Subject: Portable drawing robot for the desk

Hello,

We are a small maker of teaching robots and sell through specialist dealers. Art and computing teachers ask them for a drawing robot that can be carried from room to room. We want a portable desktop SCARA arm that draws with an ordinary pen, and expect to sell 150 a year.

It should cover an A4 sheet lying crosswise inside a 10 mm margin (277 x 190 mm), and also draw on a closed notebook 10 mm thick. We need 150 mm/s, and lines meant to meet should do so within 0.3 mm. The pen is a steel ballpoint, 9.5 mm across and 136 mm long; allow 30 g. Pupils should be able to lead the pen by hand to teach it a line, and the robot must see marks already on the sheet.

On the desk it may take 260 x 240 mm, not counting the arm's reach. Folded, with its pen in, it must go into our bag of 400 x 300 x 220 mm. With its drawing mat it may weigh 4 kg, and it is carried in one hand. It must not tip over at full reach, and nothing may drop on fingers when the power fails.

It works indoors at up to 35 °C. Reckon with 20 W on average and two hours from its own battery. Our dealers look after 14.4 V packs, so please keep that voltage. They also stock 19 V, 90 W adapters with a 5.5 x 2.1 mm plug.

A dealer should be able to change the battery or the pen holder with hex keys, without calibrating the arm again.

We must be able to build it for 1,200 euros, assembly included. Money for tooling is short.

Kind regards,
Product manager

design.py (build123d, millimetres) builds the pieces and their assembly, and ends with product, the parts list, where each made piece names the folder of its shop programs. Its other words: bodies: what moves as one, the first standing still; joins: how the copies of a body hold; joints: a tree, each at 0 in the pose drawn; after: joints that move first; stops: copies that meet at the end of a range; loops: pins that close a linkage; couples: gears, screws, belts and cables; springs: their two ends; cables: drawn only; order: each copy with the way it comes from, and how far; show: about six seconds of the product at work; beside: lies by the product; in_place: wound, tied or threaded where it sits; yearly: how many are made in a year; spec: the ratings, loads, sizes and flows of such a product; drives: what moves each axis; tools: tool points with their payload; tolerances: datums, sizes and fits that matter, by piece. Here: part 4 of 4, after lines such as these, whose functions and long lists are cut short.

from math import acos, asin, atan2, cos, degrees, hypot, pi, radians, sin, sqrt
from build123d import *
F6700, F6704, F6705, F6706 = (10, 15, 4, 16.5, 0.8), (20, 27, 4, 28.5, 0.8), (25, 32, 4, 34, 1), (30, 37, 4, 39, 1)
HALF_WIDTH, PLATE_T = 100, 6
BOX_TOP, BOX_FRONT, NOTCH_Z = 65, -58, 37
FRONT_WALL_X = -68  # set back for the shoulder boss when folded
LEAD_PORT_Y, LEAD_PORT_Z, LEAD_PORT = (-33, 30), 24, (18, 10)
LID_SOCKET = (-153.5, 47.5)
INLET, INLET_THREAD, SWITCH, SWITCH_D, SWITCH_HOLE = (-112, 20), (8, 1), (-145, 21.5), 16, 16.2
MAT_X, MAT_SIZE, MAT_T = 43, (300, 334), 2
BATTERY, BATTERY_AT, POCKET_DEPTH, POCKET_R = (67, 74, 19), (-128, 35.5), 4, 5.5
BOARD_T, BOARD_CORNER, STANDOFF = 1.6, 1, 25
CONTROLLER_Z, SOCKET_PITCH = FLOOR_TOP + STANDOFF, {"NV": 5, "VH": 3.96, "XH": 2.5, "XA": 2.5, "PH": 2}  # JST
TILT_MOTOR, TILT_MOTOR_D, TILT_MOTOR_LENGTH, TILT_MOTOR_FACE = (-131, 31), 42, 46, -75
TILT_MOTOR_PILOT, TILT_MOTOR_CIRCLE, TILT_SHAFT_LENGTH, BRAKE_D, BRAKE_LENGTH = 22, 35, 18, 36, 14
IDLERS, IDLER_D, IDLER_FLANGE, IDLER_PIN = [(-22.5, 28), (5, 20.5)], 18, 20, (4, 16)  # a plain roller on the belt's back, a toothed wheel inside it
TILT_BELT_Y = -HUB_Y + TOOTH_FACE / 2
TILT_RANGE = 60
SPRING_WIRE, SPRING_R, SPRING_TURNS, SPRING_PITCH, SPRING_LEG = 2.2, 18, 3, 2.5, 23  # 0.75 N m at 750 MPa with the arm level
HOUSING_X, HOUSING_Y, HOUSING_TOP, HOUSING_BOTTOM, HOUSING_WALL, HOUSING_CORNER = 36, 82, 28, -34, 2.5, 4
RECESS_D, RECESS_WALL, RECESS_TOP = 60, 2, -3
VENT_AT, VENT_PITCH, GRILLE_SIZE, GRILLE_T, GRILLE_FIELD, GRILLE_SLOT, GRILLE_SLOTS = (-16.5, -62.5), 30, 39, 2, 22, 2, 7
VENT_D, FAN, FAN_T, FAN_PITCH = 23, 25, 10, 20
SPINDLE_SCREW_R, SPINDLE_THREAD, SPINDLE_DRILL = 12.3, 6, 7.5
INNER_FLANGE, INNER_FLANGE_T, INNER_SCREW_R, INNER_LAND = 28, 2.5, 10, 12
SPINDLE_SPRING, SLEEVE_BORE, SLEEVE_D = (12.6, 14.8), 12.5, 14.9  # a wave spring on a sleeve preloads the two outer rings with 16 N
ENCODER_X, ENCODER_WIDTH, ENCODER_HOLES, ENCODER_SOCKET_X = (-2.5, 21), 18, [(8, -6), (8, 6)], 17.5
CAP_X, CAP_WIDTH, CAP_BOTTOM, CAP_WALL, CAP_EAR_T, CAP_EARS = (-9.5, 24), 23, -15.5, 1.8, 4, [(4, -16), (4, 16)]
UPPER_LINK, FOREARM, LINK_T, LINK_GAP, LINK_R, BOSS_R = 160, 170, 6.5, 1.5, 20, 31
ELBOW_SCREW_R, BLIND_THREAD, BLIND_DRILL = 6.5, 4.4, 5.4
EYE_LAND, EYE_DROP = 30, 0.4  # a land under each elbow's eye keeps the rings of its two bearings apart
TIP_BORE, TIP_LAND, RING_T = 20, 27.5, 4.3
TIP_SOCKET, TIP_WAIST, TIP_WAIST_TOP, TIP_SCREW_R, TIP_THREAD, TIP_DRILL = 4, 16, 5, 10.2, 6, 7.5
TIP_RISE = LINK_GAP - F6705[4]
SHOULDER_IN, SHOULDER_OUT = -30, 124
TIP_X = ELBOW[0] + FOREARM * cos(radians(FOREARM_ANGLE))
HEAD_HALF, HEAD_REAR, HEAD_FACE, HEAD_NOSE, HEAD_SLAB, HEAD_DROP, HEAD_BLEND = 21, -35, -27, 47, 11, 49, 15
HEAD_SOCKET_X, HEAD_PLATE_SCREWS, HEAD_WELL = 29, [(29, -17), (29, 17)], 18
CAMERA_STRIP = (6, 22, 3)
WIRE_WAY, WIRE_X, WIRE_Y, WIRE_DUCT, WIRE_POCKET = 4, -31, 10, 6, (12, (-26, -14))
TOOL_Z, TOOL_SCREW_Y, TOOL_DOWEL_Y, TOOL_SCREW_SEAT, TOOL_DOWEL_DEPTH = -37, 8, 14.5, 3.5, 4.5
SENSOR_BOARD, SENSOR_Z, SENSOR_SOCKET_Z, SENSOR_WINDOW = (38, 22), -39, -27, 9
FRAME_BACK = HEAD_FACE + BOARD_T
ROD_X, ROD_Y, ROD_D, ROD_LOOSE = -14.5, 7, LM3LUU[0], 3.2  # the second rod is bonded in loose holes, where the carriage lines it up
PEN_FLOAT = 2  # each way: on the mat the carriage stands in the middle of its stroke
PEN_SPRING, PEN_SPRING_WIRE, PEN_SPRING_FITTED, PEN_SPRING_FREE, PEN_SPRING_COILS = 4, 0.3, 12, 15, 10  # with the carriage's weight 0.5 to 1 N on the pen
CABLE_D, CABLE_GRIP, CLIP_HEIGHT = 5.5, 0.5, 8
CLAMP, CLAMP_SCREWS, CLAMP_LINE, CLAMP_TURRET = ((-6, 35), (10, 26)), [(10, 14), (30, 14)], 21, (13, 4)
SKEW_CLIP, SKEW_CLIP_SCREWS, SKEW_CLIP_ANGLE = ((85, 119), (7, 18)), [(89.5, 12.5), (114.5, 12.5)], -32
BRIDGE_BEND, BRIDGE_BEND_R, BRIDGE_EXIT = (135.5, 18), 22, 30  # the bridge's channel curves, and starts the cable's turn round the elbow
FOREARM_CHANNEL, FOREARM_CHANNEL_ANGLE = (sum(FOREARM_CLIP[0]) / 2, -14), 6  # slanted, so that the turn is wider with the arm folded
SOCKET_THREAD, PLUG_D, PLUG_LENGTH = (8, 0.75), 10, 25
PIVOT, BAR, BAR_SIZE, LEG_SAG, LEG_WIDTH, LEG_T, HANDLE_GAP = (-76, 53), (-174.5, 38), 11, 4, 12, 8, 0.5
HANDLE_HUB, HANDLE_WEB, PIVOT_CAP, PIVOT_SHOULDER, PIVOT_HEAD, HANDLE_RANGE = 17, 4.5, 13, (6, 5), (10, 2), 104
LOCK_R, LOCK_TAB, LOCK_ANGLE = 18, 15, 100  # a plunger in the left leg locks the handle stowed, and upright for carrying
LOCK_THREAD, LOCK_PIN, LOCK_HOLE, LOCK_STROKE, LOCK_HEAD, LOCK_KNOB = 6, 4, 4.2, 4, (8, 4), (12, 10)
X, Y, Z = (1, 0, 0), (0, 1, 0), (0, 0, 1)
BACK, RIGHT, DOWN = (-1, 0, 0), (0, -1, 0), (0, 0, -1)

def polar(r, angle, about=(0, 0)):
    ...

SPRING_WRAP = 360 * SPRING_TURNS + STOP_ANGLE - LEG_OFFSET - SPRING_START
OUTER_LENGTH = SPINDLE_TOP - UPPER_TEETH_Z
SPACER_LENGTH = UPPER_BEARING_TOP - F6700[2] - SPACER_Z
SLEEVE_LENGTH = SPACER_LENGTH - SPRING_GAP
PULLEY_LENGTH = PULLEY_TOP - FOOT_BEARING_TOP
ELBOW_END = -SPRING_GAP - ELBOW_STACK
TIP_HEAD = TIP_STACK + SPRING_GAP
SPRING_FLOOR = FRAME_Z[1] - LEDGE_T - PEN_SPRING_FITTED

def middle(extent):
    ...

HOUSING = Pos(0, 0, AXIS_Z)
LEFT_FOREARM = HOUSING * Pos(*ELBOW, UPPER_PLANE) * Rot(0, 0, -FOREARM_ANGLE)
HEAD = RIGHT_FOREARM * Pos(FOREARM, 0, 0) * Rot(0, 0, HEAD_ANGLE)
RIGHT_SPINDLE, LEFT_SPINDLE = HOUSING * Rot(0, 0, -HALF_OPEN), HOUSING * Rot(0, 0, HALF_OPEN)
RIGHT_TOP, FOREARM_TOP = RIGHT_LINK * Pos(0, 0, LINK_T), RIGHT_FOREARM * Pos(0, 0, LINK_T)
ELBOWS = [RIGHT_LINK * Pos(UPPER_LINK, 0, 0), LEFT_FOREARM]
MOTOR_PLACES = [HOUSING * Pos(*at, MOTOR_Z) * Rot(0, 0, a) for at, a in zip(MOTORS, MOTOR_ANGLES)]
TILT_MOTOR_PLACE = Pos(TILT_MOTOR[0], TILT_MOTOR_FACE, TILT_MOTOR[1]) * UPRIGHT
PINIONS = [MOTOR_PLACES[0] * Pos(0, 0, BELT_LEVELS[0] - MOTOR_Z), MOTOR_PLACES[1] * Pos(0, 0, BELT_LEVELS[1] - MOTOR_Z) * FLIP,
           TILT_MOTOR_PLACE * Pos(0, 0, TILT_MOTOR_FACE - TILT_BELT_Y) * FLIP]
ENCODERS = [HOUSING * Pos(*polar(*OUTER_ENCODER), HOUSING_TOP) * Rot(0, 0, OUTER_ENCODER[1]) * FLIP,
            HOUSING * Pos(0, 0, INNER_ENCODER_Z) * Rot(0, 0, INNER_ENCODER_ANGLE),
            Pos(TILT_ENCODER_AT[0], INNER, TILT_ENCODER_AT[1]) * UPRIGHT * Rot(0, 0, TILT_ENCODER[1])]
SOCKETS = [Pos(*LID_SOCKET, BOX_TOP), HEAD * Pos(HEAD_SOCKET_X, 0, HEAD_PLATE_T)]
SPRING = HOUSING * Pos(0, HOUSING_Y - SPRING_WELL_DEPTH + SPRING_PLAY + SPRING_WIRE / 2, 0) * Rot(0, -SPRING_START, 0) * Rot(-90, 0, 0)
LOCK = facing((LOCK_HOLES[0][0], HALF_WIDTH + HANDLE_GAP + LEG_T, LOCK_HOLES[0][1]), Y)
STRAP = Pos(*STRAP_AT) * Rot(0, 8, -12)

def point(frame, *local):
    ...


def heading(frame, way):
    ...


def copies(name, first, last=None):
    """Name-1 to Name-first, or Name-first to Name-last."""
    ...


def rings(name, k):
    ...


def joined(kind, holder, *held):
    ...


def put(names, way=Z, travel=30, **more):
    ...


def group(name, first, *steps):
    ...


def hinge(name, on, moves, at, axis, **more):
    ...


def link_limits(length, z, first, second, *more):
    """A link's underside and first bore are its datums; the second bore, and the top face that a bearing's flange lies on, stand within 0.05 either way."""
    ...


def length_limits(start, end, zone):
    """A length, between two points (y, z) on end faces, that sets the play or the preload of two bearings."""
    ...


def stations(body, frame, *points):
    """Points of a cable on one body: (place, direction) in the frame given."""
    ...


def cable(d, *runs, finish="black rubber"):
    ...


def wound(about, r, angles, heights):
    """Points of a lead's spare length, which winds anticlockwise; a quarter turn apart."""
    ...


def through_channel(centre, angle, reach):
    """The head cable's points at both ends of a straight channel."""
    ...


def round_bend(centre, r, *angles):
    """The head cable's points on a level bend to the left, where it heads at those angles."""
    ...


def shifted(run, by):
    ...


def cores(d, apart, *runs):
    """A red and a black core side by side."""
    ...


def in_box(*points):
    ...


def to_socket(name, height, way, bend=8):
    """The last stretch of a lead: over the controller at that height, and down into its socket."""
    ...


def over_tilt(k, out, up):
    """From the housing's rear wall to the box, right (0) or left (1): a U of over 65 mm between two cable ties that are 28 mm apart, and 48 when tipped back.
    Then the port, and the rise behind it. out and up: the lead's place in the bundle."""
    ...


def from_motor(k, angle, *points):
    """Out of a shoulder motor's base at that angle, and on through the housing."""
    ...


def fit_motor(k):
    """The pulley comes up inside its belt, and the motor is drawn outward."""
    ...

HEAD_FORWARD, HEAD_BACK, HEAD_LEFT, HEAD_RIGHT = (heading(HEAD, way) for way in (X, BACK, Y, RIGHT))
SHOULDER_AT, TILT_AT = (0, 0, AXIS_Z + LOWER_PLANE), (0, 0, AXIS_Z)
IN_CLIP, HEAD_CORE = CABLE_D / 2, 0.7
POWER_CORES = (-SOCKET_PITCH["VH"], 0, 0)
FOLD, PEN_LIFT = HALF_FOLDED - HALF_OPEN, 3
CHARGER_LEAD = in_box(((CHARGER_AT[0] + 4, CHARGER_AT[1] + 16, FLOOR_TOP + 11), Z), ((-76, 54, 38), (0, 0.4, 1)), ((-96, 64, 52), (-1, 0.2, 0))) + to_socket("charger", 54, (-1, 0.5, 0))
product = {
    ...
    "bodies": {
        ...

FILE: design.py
        "right upper link": ["Right upper link-1", "Inner spindle-1", "Spindle spacer-1", "Key-1", "Spindle pulley-1", "Spindle screw-1", "End magnet-1", "Elbow hub-1", "Elbow cap-1",
                             "Cable clamp-1", "Skew clip-1", "Bridge clip-1", *copies("Spindle bearing inner", 3), *copies("Flange screw", 3), *copies("Elbow screw", 3),
                             "Elbow wave spring-1", *copies("Elbow bearing inner", 2), *copies("Clip screw", 6)],
        "left upper link": ["Left upper link-1", "Outer spindle-1", "Ring magnet-1", "Cover bearing inner-1", "Link stop pin-1", *copies("Spindle bearing outer", 2),
                            "Shoulder buffer-2", "Spindle sleeve-1", "Spindle wave spring-1", *copies("Link screw", 4), *copies("Elbow bearing outer", 3, 4)],
        "left forearm": ["Left forearm-1", "Elbow hub-2", "Elbow cap-2", "Elbow wave spring-2", *copies("Elbow screw", 4, 6), *copies("Elbow bearing inner", 3, 4), *copies("Tip bearing outer", 2)],
        "right forearm": ["Right forearm-1", "Tip ring-1", "Forearm clip-1", "Head bracket-1", "Head plate-1", "Camera-1", "Camera connector-1", "Pen sensor board-1",
                          "Tool frame-1", "Pen spring-1", "Cable socket-2", "Socket nut-2", "Cable plug-2", *copies("Elbow bearing outer", 2), *copies("Tip bearing inner", 2),
                          *copies("Clip screw", 7, 8), *copies("Head screw", 3), *copies("Head plate insert", 2), *copies("Head plate screw", 2), *copies("Camera insert", 2),
                          *copies("Camera screw", 2), *copies("Tool dowel", 2), *copies("Tool screw", 2), *copies("Tool insert", 2), *copies("Cheek insert", 4),
                          *copies("Side block", 2), *copies("Block screw", 4), *copies("Guide rod", 2), "Tip wave spring-1", *copies("Tip screw", 3),
                          "Head bumper-1", *copies("Catch magnet", 2), *copies("Head dowel", 2)],
        "pen carriage": ["Pen carriage-1", "Carriage magnet-1", "Jaw insert-1", "Pen set screw-1", "Pen barrel-1", "Pen grip-1", *copies("Ball bushing", 2)],
    },
    "joins": [
        *joined("press", "Box back-1", copies("Back insert", 4)),
        *joined("press", "Box lid-1", copies("Lid insert", 4)),
        *joined("press", "Box front-1", copies("Front insert", 4)),
        *joined("press", "Housing-1", copies("Housing insert", 12), copies("Rim insert", 8)),
        *joined("press", "Encoder cap-1", copies("Cap insert", 2)),
        *joined("press", "Head bracket-1", copies("Head plate insert", 2), copies("Camera insert", 2)),
        *joined("press", "Tool frame-1", copies("Tool insert", 2), copies("Cheek insert", 4)),
        *joined("press", "Pen carriage-1", "Jaw insert-1"),
        *joined("press", "Handle-1", "Lock insert-1"),
        *joined("press", "Motor bracket-1", copies("Clinch nut", 2)),
        *joined("press", "Right side plate-1", copies("Idler pin", 2), "Handle stop pin-1"),
        *joined("press", "Left side plate-1", "Tilt stop pin-1", "Handle stop pin-2"),
        *joined("press", "Tilt stop pin-1", "Stop buffer-1"),
        ["Shoulder buffer-1", "Cover stop pin-1", "press"], ["Shoulder buffer-2", "Link stop pin-1", "press"], ["Carrier buffer-1", "Carrier stop pin-1", "press"],
        *[[f"Tilt bearing inner-{k}", f"Tilt hub-{k}", "press"] for k in (1, 2)],
        ["Idler sleeve-1", "Idler pin-1", "press"], ["Toothed idler sleeve-1", "Idler pin-2", "press"],
        *[[f"Pivot cap-{k}", f"Pivot screw-{k}", "glue"] for k in (1, 2)],
        *joined("press", "Housing cover-1", "Cover stop pin-1", "Cover bearing outer-1"),
        *joined("press", "Motor carrier-1", "Spindle bearing outer-3", "Carrier stop pin-1"),
        *joined("press", "Outer spindle-1", "Spindle bearing outer-2"),
        *joined("press", "Left upper link-1", "Link stop pin-1", copies("Elbow bearing outer", 3, 4)),
        *joined("press", "Right forearm-1", copies("Elbow bearing outer", 2), copies("Head dowel", 2)),
        *joined("press", "Left forearm-1", copies("Tip bearing outer", 2)),
        *joined("glue", "Right side plate-1", copies("Foot", 2)),
        *joined("glue", "Left side plate-1", copies("Foot", 3, 4)),
        ["Ring magnet-1", "Outer spindle-1", "glue"], ["Ring magnet-2", "Tilt hub-2", "glue"], ["End magnet-1", "Spindle screw-1", "glue"],
        ["Carriage magnet-1", "Pen carriage-1", "glue"], ["Battery pad-1", "Battery cradle-1", "glue"], ["Camera connector-1", "Camera-1", "solder"],
        ["Cover bearing inner-1", "Outer spindle-1", "glue"],  # retaining compound
        ["Strike plate-1", "Housing-1", "glue"],  # acrylic transfer tape
        *joined("glue", "Head bracket-1", copies("Tool dowel", 2), copies("Catch magnet", 2), "Head bumper-1"),
        *joined("glue", "Tool frame-1", copies("Guide rod", 2)),
        *joined("glue", "Pen carriage-1", copies("Ball bushing", 2)),
        *joined("tie", "Housing-1", copies("Cable tie", 2)),
        *joined("tie", "Box front-1", copies("Cable tie", 3, 4)),
    ],
    "joints": [
        hinge("tilt", "base", "housing", TILT_AT, RIGHT, range=[0, TILT_RANGE]),
        # Each shoulder has a buffered stop 2 degrees past each end of its range, and a third stop keeps the upper links 16 to 169 degrees apart.
        # A shoulder reaches 124 with the other one at 0 or less, and 109 with it at 30: the controller keeps the head clear of the housing,
        # and without it the head's bumper is the stop there. Each has one plain range here
        hinge("left shoulder", "housing", "left upper link", SHOULDER_AT, Z, range=[SHOULDER_IN, SHOULDER_OUT], after={"right shoulder": -SHOULDER_IN}),
        hinge("right shoulder", "housing", "right upper link", SHOULDER_AT, DOWN, range=[SHOULDER_IN, SHOULDER_OUT], after={"left shoulder": -SHOULDER_IN}),
        # The loop holds the elbows between 26 and 164 degrees; they have no range of their own
        hinge("left elbow", "left upper link", "left forearm", point(LEFT_FOREARM, 0, 0, 0), Z),
        hinge("right elbow", "right upper link", "right forearm", point(ELBOWS[0], 0, 0, 0), Z),
        {"name": "pen float", "type": "slide", "on": "right forearm", "moves": "pen carriage", "at": point(HEAD, ROD_X, 0, TOOL_Z), "axis": Z,
         "range": [-PEN_FLOAT, PEN_FLOAT], "after": {"tilt": PEN_LIFT}},
        hinge("handle", "base", "handle", (PIVOT[0], 0, PIVOT[1]), Y, range=[0, HANDLE_RANGE], after={"handle lock": LOCK_STROKE}, holds_by=["Lock pin-1", "Left side plate-1"]),
        {"name": "handle lock", "type": "slide", "on": "handle", "moves": "lock pin", "at": point(LOCK, 0, 0, 0), "axis": Y, "range": [0, LOCK_STROKE]},
        hinge("tilt rotor", "base", "tilt rotor", (TILT_MOTOR[0], TILT_BELT_Y, TILT_MOTOR[1]), RIGHT),
        hinge("rear idler", "base", "rear idler", (IDLERS[0][0], TILT_BELT_Y, IDLERS[0][1]), RIGHT),
        hinge("front idler", "base", "front idler", (IDLERS[1][0], TILT_BELT_Y, IDLERS[1][1]), RIGHT),
        hinge("right rotor", "housing", "right rotor", point(MOTOR_PLACES[0], 0, 0, 0), DOWN),
        hinge("left rotor", "housing", "left rotor", point(MOTOR_PLACES[1], 0, 0, 0), Z),
    ],
    "loops": [{"between": ["right forearm", "left forearm"], "at": point(LEFT_FOREARM, FOREARM, 0, LINK_T / 2), "axis": Z}],
    "stops": [
        {"joint": "pen float", "at": -PEN_FLOAT, "between": ["Pen carriage-1", "Tool frame-1"]},
        {"joint": "pen float", "at": PEN_FLOAT, "between": ["Pen carriage-1", "Tool frame-1"]},
        {"joint": "handle", "at": 0, "between": ["Handle-1", "Box back-1"]},
        {"joint": "handle", "at": HANDLE_RANGE, "between": ["Handle-1", "Handle stop pin-1"]},
    ],
    "couples": [
        {"follows": "tilt rotor", "drive": "tilt", "between": ["Tilt motor pulley-1", "Tilt pulley-1"], "belt": "Tilt belt-1"},
        {"follows": "rear idler", "drive": "tilt", "between": ["Idler roller-1", "Tilt pulley-1"], "belt": "Tilt belt-1", "crossed": True},
        {"follows": "front idler", "drive": "tilt", "between": ["Toothed idler wheel-1", "Tilt pulley-1"], "belt": "Tilt belt-1"},
        {"follows": "right rotor", "drive": "right shoulder", "between": ["Motor pulley-1", "Spindle pulley-1"], "belt": "Shoulder belt-1"},
        {"follows": "left rotor", "drive": "left shoulder", "between": ["Motor pulley-2", "Outer spindle-1"], "belt": "Shoulder belt-2"},
    ],
    "drives": [
        # The motors' torques through belts of 42 to 16 (tilt) and 4 to 1 (shoulders), less their losses. The balance spring gives 0.75 N m more with the arm level.
        # Without current the brake holds the tilt with 2.2 N m; weight and spring leave 0.7 N m at most, either way. Peak torque, or a hand that slips the brake,
        # pulls the tilt belt with 110 N, and its strands, set to 60 N each, both stay taut.
        # The shoulders are led by hand and have no brake. Without current, relays short their windings, which damps each with 0.06 N m s.
        # The controller tilts past 10 degrees only with the arm folded, where the catch and its own weight hold it, and parks it before the battery is flat.
        {"joint": "tilt", "by": ["Tilt motor case-1", "Tilt motor output-1"], "rated": 1.55, "peak": 2.2, "speed": 60, "brake": True},
        {"joint": "right shoulder", "by": ["Shoulder motor stator-1", "Shoulder motor rotor-1"], "rated": 0.65, "peak": 0.95, "speed": 180, "brake": False},
        {"joint": "left shoulder", "by": ["Shoulder motor stator-2", "Shoulder motor rotor-2"], "rated": 0.65, "peak": 0.95, "speed": 180, "brake": False},
    ],
    "tools": [{"on": "Pen barrel-1", "at": [TIP_X, 0, MAT_T], "payload_kg": 0.03}],
    "springs": [
        {"copy": "Pen spring-1", "from": ["right forearm", point(HEAD, ROD_X, 0, SPRING_FLOOR + PEN_SPRING_FITTED)], "to": ["pen carriage", point(HEAD, ROD_X, 0, SPRING_FLOOR)]},
        {"copy": "Balance spring-1", "from": ["base", point(SPRING * Rot(0, 0, -SPRING_WRAP), SPRING_R, -SPRING_LEG, SPRING_PITCH * SPRING_WRAP / 360)],
         "to": ["housing", point(SPRING, SPRING_R, SPRING_LEG, 0)]},
    ],

    # Rails: VM, 12 to 19 V and 7 A, from the 10 A battery through a transistor or from a 90 W adapter through a diode, by 10 A plugs, a 7 A fuse
    # and the 10 A power switch, which cuts all drives and lets the brake fall in; 12 V and 0.5 A, and 3.3 V and 1 A, from the controller's two converters;
    # 16.8 V and 1 A from the charger to the battery, with a 2 A fuse on each side of it, and a diode and a clamp before it.
    # VM feeds one three-phase bridge for each of the three motors, by a three-core lead each; a comparator holds each to 2.3 A. All three at their peak take 6 A at 12 V.
    # 12 V feeds the tilt brake through a transistor and two cores: 0.25 A for 0.3 s to release it, then pulsed at 60% to hold it off, 1.1 W.
    # 12 V also feeds two relays, 12 mA each, whose resting contacts short the shoulder motors whenever the bridges sleep or the rail goes.
    # 3.3 V and the SPI bus reach the three rotor encoders and the three joint encoders by six-core leads, and camera and pen sensor by the eight-core head cable; 3.3 V feeds the fan.
    # The rotor encoders commutate the motors and give the position; a joint encoder tells which turn its motor is on, and whether a belt has jumped.
    # Sockets with unlike pins take unlike plugs: battery VH 2, inlet VH 3, switch NV 2, charger XA 3, motors XH 3, brake PH 2, fan PH 3, encoders PH 6, head PH 8.
    "cables": [
        cable(CABLE_D,
              in_box(((*LID_SOCKET, BOX_TOP + 1 + PLUG_LENGTH), Z), ((-131, 44, 120), (1, -0.2, 0))),
              stations("base", STRAP, ((0, 0, -3.5), (1, 0, -0.35))),
              in_box(((-77, 22, 90), (0, -0.4, -1)), ((-112, 8, 69.5), (-1, -0.15, 0)), ((-159, 10, 108), (0, 0.3, 1)), ((-132, 22, 126), (1, 0.25, -0.1))),
              stations("base", STRAP, ((0, 0, 6.5), (1, 0.2, 0))),
              in_box(((-62, 28, 118), (1, -0.05, 0.3)), ((-17, 24, 140), (1, -0.1, 0))),
              stations("right upper link", RIGHT_TOP, ((-1, CLAMP_LINE, 15), (0.1, 0, -1)), ((14, CLAMP_LINE, IN_CLIP), X), ((CLAMP[0][1], CLAMP_LINE, IN_CLIP), X), ((68, 25, 4), X),
                       *through_channel(middle(SKEW_CLIP), SKEW_CLIP_ANGLE, 12), *round_bend(BRIDGE_BEND, BRIDGE_BEND_R, SKEW_CLIP_ANGLE, 0, BRIDGE_EXIT),
                       ((170, 7, 5), (1, -0.1, 0.1))),  # 95 lie between the bridge and the forearm's clip, and bend on 20 with the arm folded
              stations("right forearm", FOREARM_TOP, ((39, -14, 11), (1, -0.4, -0.2)), *through_channel(FOREARM_CHANNEL, FOREARM_CHANNEL_ANGLE, 11.5),
                       ((115, -15, 29), (0.25, -0.05, 1)), ((149, -22, 71), (1, -0.2, 0))),
              stations("right forearm", SOCKETS[1], ((0, 0, 1 + PLUG_LENGTH), DOWN))),
        # The lid's lead is 180 long, and is plugged in and out with the lid lying behind the box
        cable(3, stations("base", SOCKETS[0], ((0, 0, -9), DOWN), ((10, -0.5, -18.8), X)), in_box(*wound((-125, 57), 10.5, (-90, 450), (47, 54))), to_socket("head", 54, (-1, -0.4, 0), 10)),
        # The camera's lead is 90 long: it is plugged in below the head, and winds into the well
        *[cable(HEAD_CORE, stations("right forearm", HEAD, ((HEAD_SOCKET_X - 1, 3.5 - r, -4.5), DOWN), ((HEAD_SOCKET_X + 2, 2.5 - r, -7.3), X), *wound((HEAD_SOCKET_X, 0), r, (0, 630), (-7.3, -9.5)),
                                    ((HEAD_NOSE - CAMERA_STRIP[0], -r, -9.5), X)), finish=finish) for r, finish in ((7, "red plastic"), (6.2, "black rubber"))],
        # The pen sensor's lead has 20 to spare, and is plugged in before the board goes on its dowels
        *cores(HEAD_CORE, [0.8 * v for v in HEAD_LEFT],
               stations("right forearm", HEAD, ((HEAD_SOCKET_X - 4, 0, -4.2), (-1, 0.1, 0)), ((18.5, 4.2, -4), (-1, 0.4, 0)), ((8, WIRE_Y - 1.5, -3), (-1, 0.25, 0)), ((-3, WIRE_Y, -3), BACK),
                        ((WIRE_X + WIRE_Y + 3, WIRE_Y, -3), BACK), ((WIRE_X + 5, 5, -2.5), (-1, -1, 0)), ((WIRE_X, 0, -8), DOWN),
                        ((WIRE_X - 1, 2.7, -22), DOWN), ((WIRE_X, -0.3, -25.2), (1, -3, 0)), ((WIRE_X + 1, -3.3, -22), Z), ((WIRE_X + 1, -3.3, -18.5), Z),
                        ((WIRE_X + 4, -1.65, -15), (1, 0.55, 0)), ((FRAME_BACK + 1.4, 0, -18.5), DOWN), ((FRAME_BACK + 1.4, 0, SENSOR_SOCKET_Z), DOWN))),
        cable(2.5, from_motor(0, 182, ((-21, -43, -7), (-0.7, 1, 0))), over_tilt(0, -1.2, -1.2), in_box(((-80, -22, 52), (-0.1, 1, 0.3))), to_socket("right motor", 54, Y)),
        cable(2, from_motor(0, 196, ((-23, -46, -6), (-0.5, 1, 0))), over_tilt(0, 1.2, -1.2), in_box(((-86, -26, 52), (-1, 0.6, 0.2))), to_socket("right rotor", 54, (-1, 1, 0))),
        *cores(1, (-1.2, 0.6, 0), stations("housing", HOUSING, ((VENT_AT[0] - 8, VENT_AT[1] + FAN / 2, HOUSING_TOP - 4), (0, 1, -0.8)), ((-29, -40, 8), (0, 0.3, -1))),
              over_tilt(0, 0, 1.4), in_box(((-92, -28, 56), BACK)), to_socket("fan", 55, (-1, 0.5, 0))),
        cable(2.5, from_motor(1, 245), over_tilt(1, -1.2, -1.2), in_box(((-79, 38, 47), (-0.3, 0.5, 1))), to_socket("left motor", 55, (-0.6, 1, 0))),
        cable(2, from_motor(1, 258), over_tilt(1, 1.2, -1.2), in_box(((-83, 19, 53), (-0.6, -1, 0.3))), to_socket("left rotor", 54, (-1, -1, 0))),
        *cores(1.3, (1, 1, 0), stations("housing", ENCODERS[1], ((ENCODER_SOCKET_X, 0, BOARD_T), (1, 0, 0.6)), ((CAP_X[1], 0, 3.6), X), ((RECESS_D / 2 + RECESS_WALL, 0, 3.6), X)),
              over_tilt(1, 1, 1.2), in_box(((-80, 14, 55), (-0.3, -1, 0.2))), to_socket("right encoder", 55, (-1, -0.5, 0))),
        cable(2, stations("housing", ENCODERS[0], ((ENCODER_SOCKET_X, 0, BOARD_T), (1, 0, 0.6))),
              stations("housing", HOUSING, ((-26.5, 45, 20), (-0.6, -0.2, -1)), ((-29, 34, 9), (0, -0.7, -1)), ((-HOUSING_X - 1, LEAD_PORT_Y[1] + 1, 2), (-1, 0.2, -0.8))),
              over_tilt(1, -1.2, 1.2)[1:], in_box(((-76, 16, 51), (0, -1, 0.2))), to_socket("left encoder", 52, (-1, -0.6, 0))),
        cable(2, stations("base", ENCODERS[2], ((ENCODER_SOCKET_X, 0, BOARD_T), (1, 0, 0.6))),
              in_box(((-42, 90, 13), BACK), ((FRONT_WALL_X, 90, 14), BACK), ((-78, 87, 32), Z), ((-92, 66, 56), (-0.6, -1, 0))), to_socket("tilt encoder", 56, (-0.4, -1, 0))),
        cable(2.5, stations("base", TILT_MOTOR_PLACE, ((TILT_MOTOR_D / 2, 0, 8 - TILT_MOTOR_LENGTH), X)), in_box(((-96, -30, 43), (0.2, 0.5, 1))), to_socket("tilt motor", 53, Y)),
        cable(2, stations("base", TILT_MOTOR_PLACE, ((*polar(TILT_MOTOR_D / 2, 135), 4 - TILT_MOTOR_LENGTH), (-0.5, 1, -0.5))), to_socket("tilt rotor", 55, (0.6, 1, 0))),
        *cores(1, (-SOCKET_PITCH["PH"], 0, 0), stations("base", TILT_MOTOR_PLACE, ((0, BRAKE_D / 2, -TILT_MOTOR_LENGTH - BRAKE_LENGTH / 2), (0, 1, -1))), to_socket("brake", 54, Y)),
        *cores(1.8, (-2, -2, 0), in_box(((BATTERY_AT[0] + BATTERY[0] / 2, 63, 16), X), ((-78, 70, 34), Z), ((-96, 76, 54), BACK)), to_socket("battery", 54, (-1, 0.4, 0))),
        *cores(1.8, POWER_CORES, in_box(((INLET[0], HALF_WIDTH - 13, INLET[1]), RIGHT), ((-118, 81, 21), (-1, 0.3, 0.2)), ((-124, 92.2, 32), Z), ((-124, 92.2, 44), Z)), to_socket("inlet", 54, (-0.3, -1, 0))),
        *cores(1.8, POWER_CORES, in_box(((SWITCH[0] + 6.5, HALF_WIDTH - 19, SWITCH[1]), X), ((-114, 92.2, 33), (0.2, 0, 1)), ((-113, 92.2, 44), Z)), to_socket("switch", 54, (0.3, -1, 0))),
        *[cable(1.6, shifted(CHARGER_LEAD, (k * SOCKET_PITCH["XA"], k, 0)), finish=finish) for k, finish in ((-1, "red plastic"), (0, "black rubber"), (1, "yellow plastic"))],
    ],
    "order": [
        # the shoulder drive is built on the cover, and the links on it
        group("outer spindle", "Outer spindle-1", put("Ring magnet-1"), put(rings("Spindle bearing", 2), DOWN),
              put("Spindle spacer-1"), put("Spindle sleeve-1"), put("Spindle wave spring-1"), put(rings("Spindle bearing", 1))),
        group("left link", "Left upper link-1", put(rings("Elbow bearing", 3)), put(rings("Elbow bearing", 4), DOWN), put("Link stop pin-1"), put("Shoulder buffer-2")),
        group("right link", "Right upper link-1", put("Inner spindle-1", DOWN), put(copies("Flange screw", 3), DOWN)),
        group("carrier", "Motor carrier-1", put(rings("Spindle bearing", 3)), put("Carrier stop pin-1"), put("Carrier buffer-1"), put("Pillar-5"), put("Carrier screw-5", DOWN)),
        *[group(f"shoulder motor {k}", f"Motor plate-{k}", put([f"Shoulder motor stator-{k}", f"Shoulder motor rotor-{k}"], DOWN, 40), put(copies("Stator screw", 4 * k - 3, 4 * k)),
                put(f"Motor pulley-{k}"), put(f"Pulley set screw-{k}", heading(PINIONS[k - 1], X), 12)) for k in (1, 2)],
        group("encoder cap", "Encoder cap-1", put(copies("Cap insert", 2)), put("Encoder board-2"), put(copies("Encoder screw", 3, 4))),
        group("shoulder drive", "Housing cover-1", put(rings("Cover bearing", 1), DOWN), put("Cover stop pin-1"), put("Shoulder buffer-1"), put(copies("Pillar", 4), DOWN), put(copies("Cover screw", 4)),
              put("Encoder board-1", DOWN), put(copies("Encoder screw", 2), DOWN), put("Fan-1", DOWN), put(copies("Fan screw", 2), DOWN),
              put(copies("Vent grille", 2)), put(copies("Short grille screw", 2)), put("@outer spindle", DOWN, 50), put("@left link"), put(copies("Link screw", 4)), put("@right link", Z, 60),
              put("Key-1", heading(RIGHT_SPINDLE, X), 15), put("Shoulder belt-2", DOWN), put("Shoulder belt-1", DOWN), put("Spindle pulley-1", DOWN),
              put("@carrier", DOWN, 50), put(copies("Carrier screw", 4), DOWN), put("Cover screw-5"),
              fit_motor(0), fit_motor(1), put(copies("Motor screw", 4), DOWN, 40),  # tightened while each motor is pulled outward with 30 N
              put("Spindle screw-1", DOWN), put("End magnet-1", DOWN), put("@encoder cap", DOWN), put(copies("Cap screw", 2), DOWN)),
        *[group(f"hub {k}", f"Tilt hub-{k}", put(rings("Tilt bearing", k), way)) for k, way in ((1, RIGHT), (2, Y))],
        group("housing", "Housing-1", put(copies("Housing insert", 3), RIGHT), put(copies("Housing insert", 4, 6), Y), put(copies("Housing insert", 7, 12), DOWN), put(copies("Rim insert", 8)),
              put("Strike plate-1", X), put("@shoulder drive", Z, 70), put(copies("Cover screw", 6, 7)), put(copies("Grille screw", 6)), put(copies("Bottom panel", 2), DOWN), put(copies("Panel screw", 6), DOWN),
              put("Tilt pulley-1", RIGHT), put("@hub 1", RIGHT), put(copies("Pulley hub screw", 3), RIGHT),
              put("Balance spring-1", Y), put("Ring magnet-2", Y), put("@hub 2", Y), put(copies("Hub screw", 3), Y)),
        # base and box
        group("tilt motor", "Motor bracket-1", put(copies("Clinch nut", 2)), put(["Tilt motor case-1", "Tilt motor output-1"], Y), put(copies("Motor screw", 5, 8), RIGHT),
              put("Tilt motor pulley-1", RIGHT), put("Pulley set screw-3", heading(PINIONS[2], X), 12)),
        group("cradle", "Battery cradle-1", put("Battery pad-1", DOWN)),
        group("right side", "Right side plate-1", put("Tilt shim-1", Y), put(copies("Idler pin", 2), Y), put("Handle stop pin-1", RIGHT),
              put(["Idler sleeve-1", "Idler roller-1"], Y), put(["Toothed idler sleeve-1", "Toothed idler wheel-1"], Y)),
        group("left side", "Left side plate-1", put("Tilt shim-2", RIGHT), put("Tilt stop pin-1", RIGHT), put("Stop buffer-1", RIGHT), put("Handle stop pin-2", Y),
              put("Encoder board-3", RIGHT), put(copies("Encoder screw", 5, 6), RIGHT), put(["Power inlet-1", "Power switch-1"], Y), put("Switch nut-1", RIGHT)),
        group("front", "Box front-1", put("Front insert-1", RIGHT), put("Front insert-2", Y), put(copies("Front insert", 3, 4), DOWN)),
        group("back", "Box back-1", put(copies("Back insert", 2), RIGHT), put(copies("Back insert", 3, 4), Y)),
        group("lid", "Box lid-1", put(copies("Lid insert", 2), RIGHT), put(copies("Lid insert", 3, 4), Y), put("Cable socket-1"), put("Socket nut-1", DOWN)),
        group("handle", "Handle-1", put("Lock insert-1", Y)),
        {"put": ["Floor plate-1"]}, put(["Battery-1", "Charger-1"]), put("@cradle"), put(copies("Box screw", 4)),
        put(copies("Standoff", 4)), put("Controller board-1"), put(copies("Box screw", 5, 8)),
        put("@right side", RIGHT), put(copies("Side screw", 3), RIGHT), put("@housing", Y), put("@tilt motor", Z, 50),
        {"put": ["Tilt belt-1"], "in_place": "wound"},  # endless: it comes in with the tilt pulley, round the idlers, and the motor, still loose, is hooked into it
        put(copies("Floor screw", 2), DOWN),  # tightened while the motor is pulled back with 120 N
        put("@left side", Y),  # slides onto its bearing with the housing tipped back, where the balance spring is slack; levelling the housing winds the spring
        put(copies("Side screw", 9, 11), Y), put("@front", Z, 70), put(copies("Floor screw", 3, 4), DOWN),
        {"put": copies("Cable tie", 4), "in_place": "tied"}, put("@back", BACK), put("@lid", Z, 40),  # its lead is plugged in first
        put(copies("Side screw", 4, 8), RIGHT), put(copies("Side screw", 12, 16), Y), put(copies("Foot", 4), DOWN),
        {"put": ["@handle"], "path": [[-15, 0, 0], [0, 0, 60]]}, put("Wave washer-1", RIGHT), put("Wave washer-2", Y), put("Pivot screw-1", RIGHT), put("Pivot screw-2", Y), put("Pivot cap-1", RIGHT), put("Pivot cap-2", Y),
        put(["Lock body-1", "Lock pin-1"], Y),
        # forearms and head
        group("right forearm", "Right forearm-1", put(rings("Elbow bearing", 1)), put(rings("Elbow bearing", 2), DOWN), put(copies("Head dowel", 2))),
        group("left forearm", "Left forearm-1", put(rings("Tip bearing", 1)), put(rings("Tip bearing", 2), DOWN)),
        put("Elbow hub-1", DOWN), put("Elbow wave spring-1", DOWN), put("@right forearm", DOWN), put("Elbow cap-1", DOWN), put(copies("Elbow screw", 3), DOWN),
        put("Elbow wave spring-2"), put("@left forearm"), put("Elbow hub-2", DOWN), put("Elbow cap-2", DOWN), put(copies("Elbow screw", 4, 6), DOWN),
        put("Tip wave spring-1"), put("Tip ring-1"), put(copies("Tip screw", 3), DOWN),
        group("head plate", "Head plate-1", put("Cable socket-2"), put("Socket nut-2", DOWN)),
        group("head", "Head bracket-1", put(copies("Head plate insert", 2)), put(copies("Camera insert", 2), DOWN), put(copies("Tool dowel", 2), HEAD_BACK),
              put(copies("Catch magnet", 2), HEAD_BACK), put("Head bumper-1", HEAD_BACK),
              put("@head plate"), put(copies("Head plate screw", 2)),  # the camera's lead hangs out of the well, and the pen sensor's is laid in its groove and duct
              put(["Camera-1", "Camera connector-1"], DOWN), put(copies("Camera screw", 2), DOWN)),
        put("@head", DOWN, 20), put(copies("Head screw", 3), DOWN, 20),
        group("carriage", "Pen carriage-1", put("Carriage magnet-1", HEAD_BACK), put("Jaw insert-1", HEAD_LEFT), put(copies("Ball bushing", 2)), put("Pen spring-1")),
        group("pen tool", "Tool frame-1", put(copies("Tool insert", 2), HEAD_BACK), put(copies("Cheek insert", 2), HEAD_RIGHT), put(copies("Cheek insert", 3, 4), HEAD_LEFT),
              put("@carriage", HEAD_FORWARD), put(copies("Guide rod", 2), DOWN, 40), put("Side block-1", HEAD_RIGHT), put("Side block-2", HEAD_LEFT),
              put(copies("Block screw", 2), HEAD_RIGHT), put(copies("Block screw", 3, 4), HEAD_LEFT)),
        put("Pen sensor board-1", HEAD_FORWARD, 15), {"put": ["@pen tool"], "path": [[6 * v for v in HEAD_FORWARD], [0, 0, -32]]}, put(copies("Tool screw", 2), HEAD_BACK),
        put(["Pen barrel-1", "Pen grip-1"], Z, 110), put("Pen set screw-1", HEAD_LEFT),
        put(["Cable clamp-1", "Skew clip-1", "Bridge clip-1", "Forearm clip-1"]), put(copies("Clip screw", 8)), put(copies("Cable plug", 2)),
        {"put": ["Cable strap-1", "Strap tag-1"], "in_place": "wound"}, put("Mat-1", X, 300),
    ],
    "show": [
        {"move": {"tilt": PEN_LIFT, "pen float": -PEN_FLOAT, "left shoulder": 25, "right shoulder": 25}, "seconds": 0.6},
        {"move": {"tilt": 0, "pen float": 0}, "seconds": 0.3},
        {"move": {"left shoulder": 55, "right shoulder": 5}, "seconds": 0.7},
        {"move": {"left shoulder": 50, "right shoulder": 50}, "seconds": 0.6},
        {"move": {"left shoulder": 5, "right shoulder": 55}, "seconds": 0.6},
        {"move": {"left shoulder": 25, "right shoulder": 25}, "seconds": 0.6},
        {"move": {"tilt": 2 * PEN_LIFT, "pen float": -PEN_FLOAT}, "seconds": 0.3},
        {"move": {"left shoulder": FOLD, "right shoulder": FOLD}, "seconds": 0.8},
        {"move": {"tilt": TILT_RANGE}, "seconds": 1},
        {"move": {"handle lock": LOCK_STROKE}, "seconds": 0.2},
        {"move": {"handle": LOCK_ANGLE}, "seconds": 0.7},
        {"move": {"handle lock": 0}, "seconds": 0.2},
    ],
    "beside": ["Mat-1"],
    "tolerances": {
        "Right upper link": link_limits(UPPER_LINK, 1, "H7", "H7"),
        "Left upper link": link_limits(UPPER_LINK, 1, "H7", "JS7", (UPPER_LINK, F6704[3] / 2, -EYE_DROP)),
        "Right forearm": link_limits(FOREARM, LINK_T - 1, "JS7", "H7", (FOREARM, TIP_SCREW_R, LINK_T + TIP_RISE - TIP_SOCKET), (0, F6704[3] / 2, -EYE_DROP)),
        "Left forearm": link_limits(FOREARM, 1, "H7", "JS7"),
        "Outer spindle": length_limits((SPINDLE_SCREW_R, 0), (SPINDLE_SCREW_R, OUTER_LENGTH), 0.1),
        "Spindle spacer": length_limits((INNER_LAND / 2 - 0.3, 0), (INNER_LAND / 2 - 0.3, SPACER_LENGTH), 0.1),
        "Spindle sleeve": length_limits((SLEEVE_D / 2 - 0.3, 0), (SLEEVE_D / 2 - 0.3, SLEEVE_LENGTH), 0.1),
        "Spindle pulley": length_limits((INNER_LAND / 2 - 0.3, 0), (INNER_LAND / 2 - 0.3, PULLEY_LENGTH), 0.1),
        "Elbow hub": length_limits((ELBOW_SCREW_R + 2.5, ELBOW_END), (ELBOW_SCREW_R + 2.5, 0), 0.1),
        "Tip ring": length_limits((TIP_SCREW_R, -TIP_SOCKET), (TIP_LAND / 2, TIP_HEAD), 0.1),
    },
    "spec": {"grams": 3300, "volts": 14.4, "watts": 20, "run_hours": 2},
}
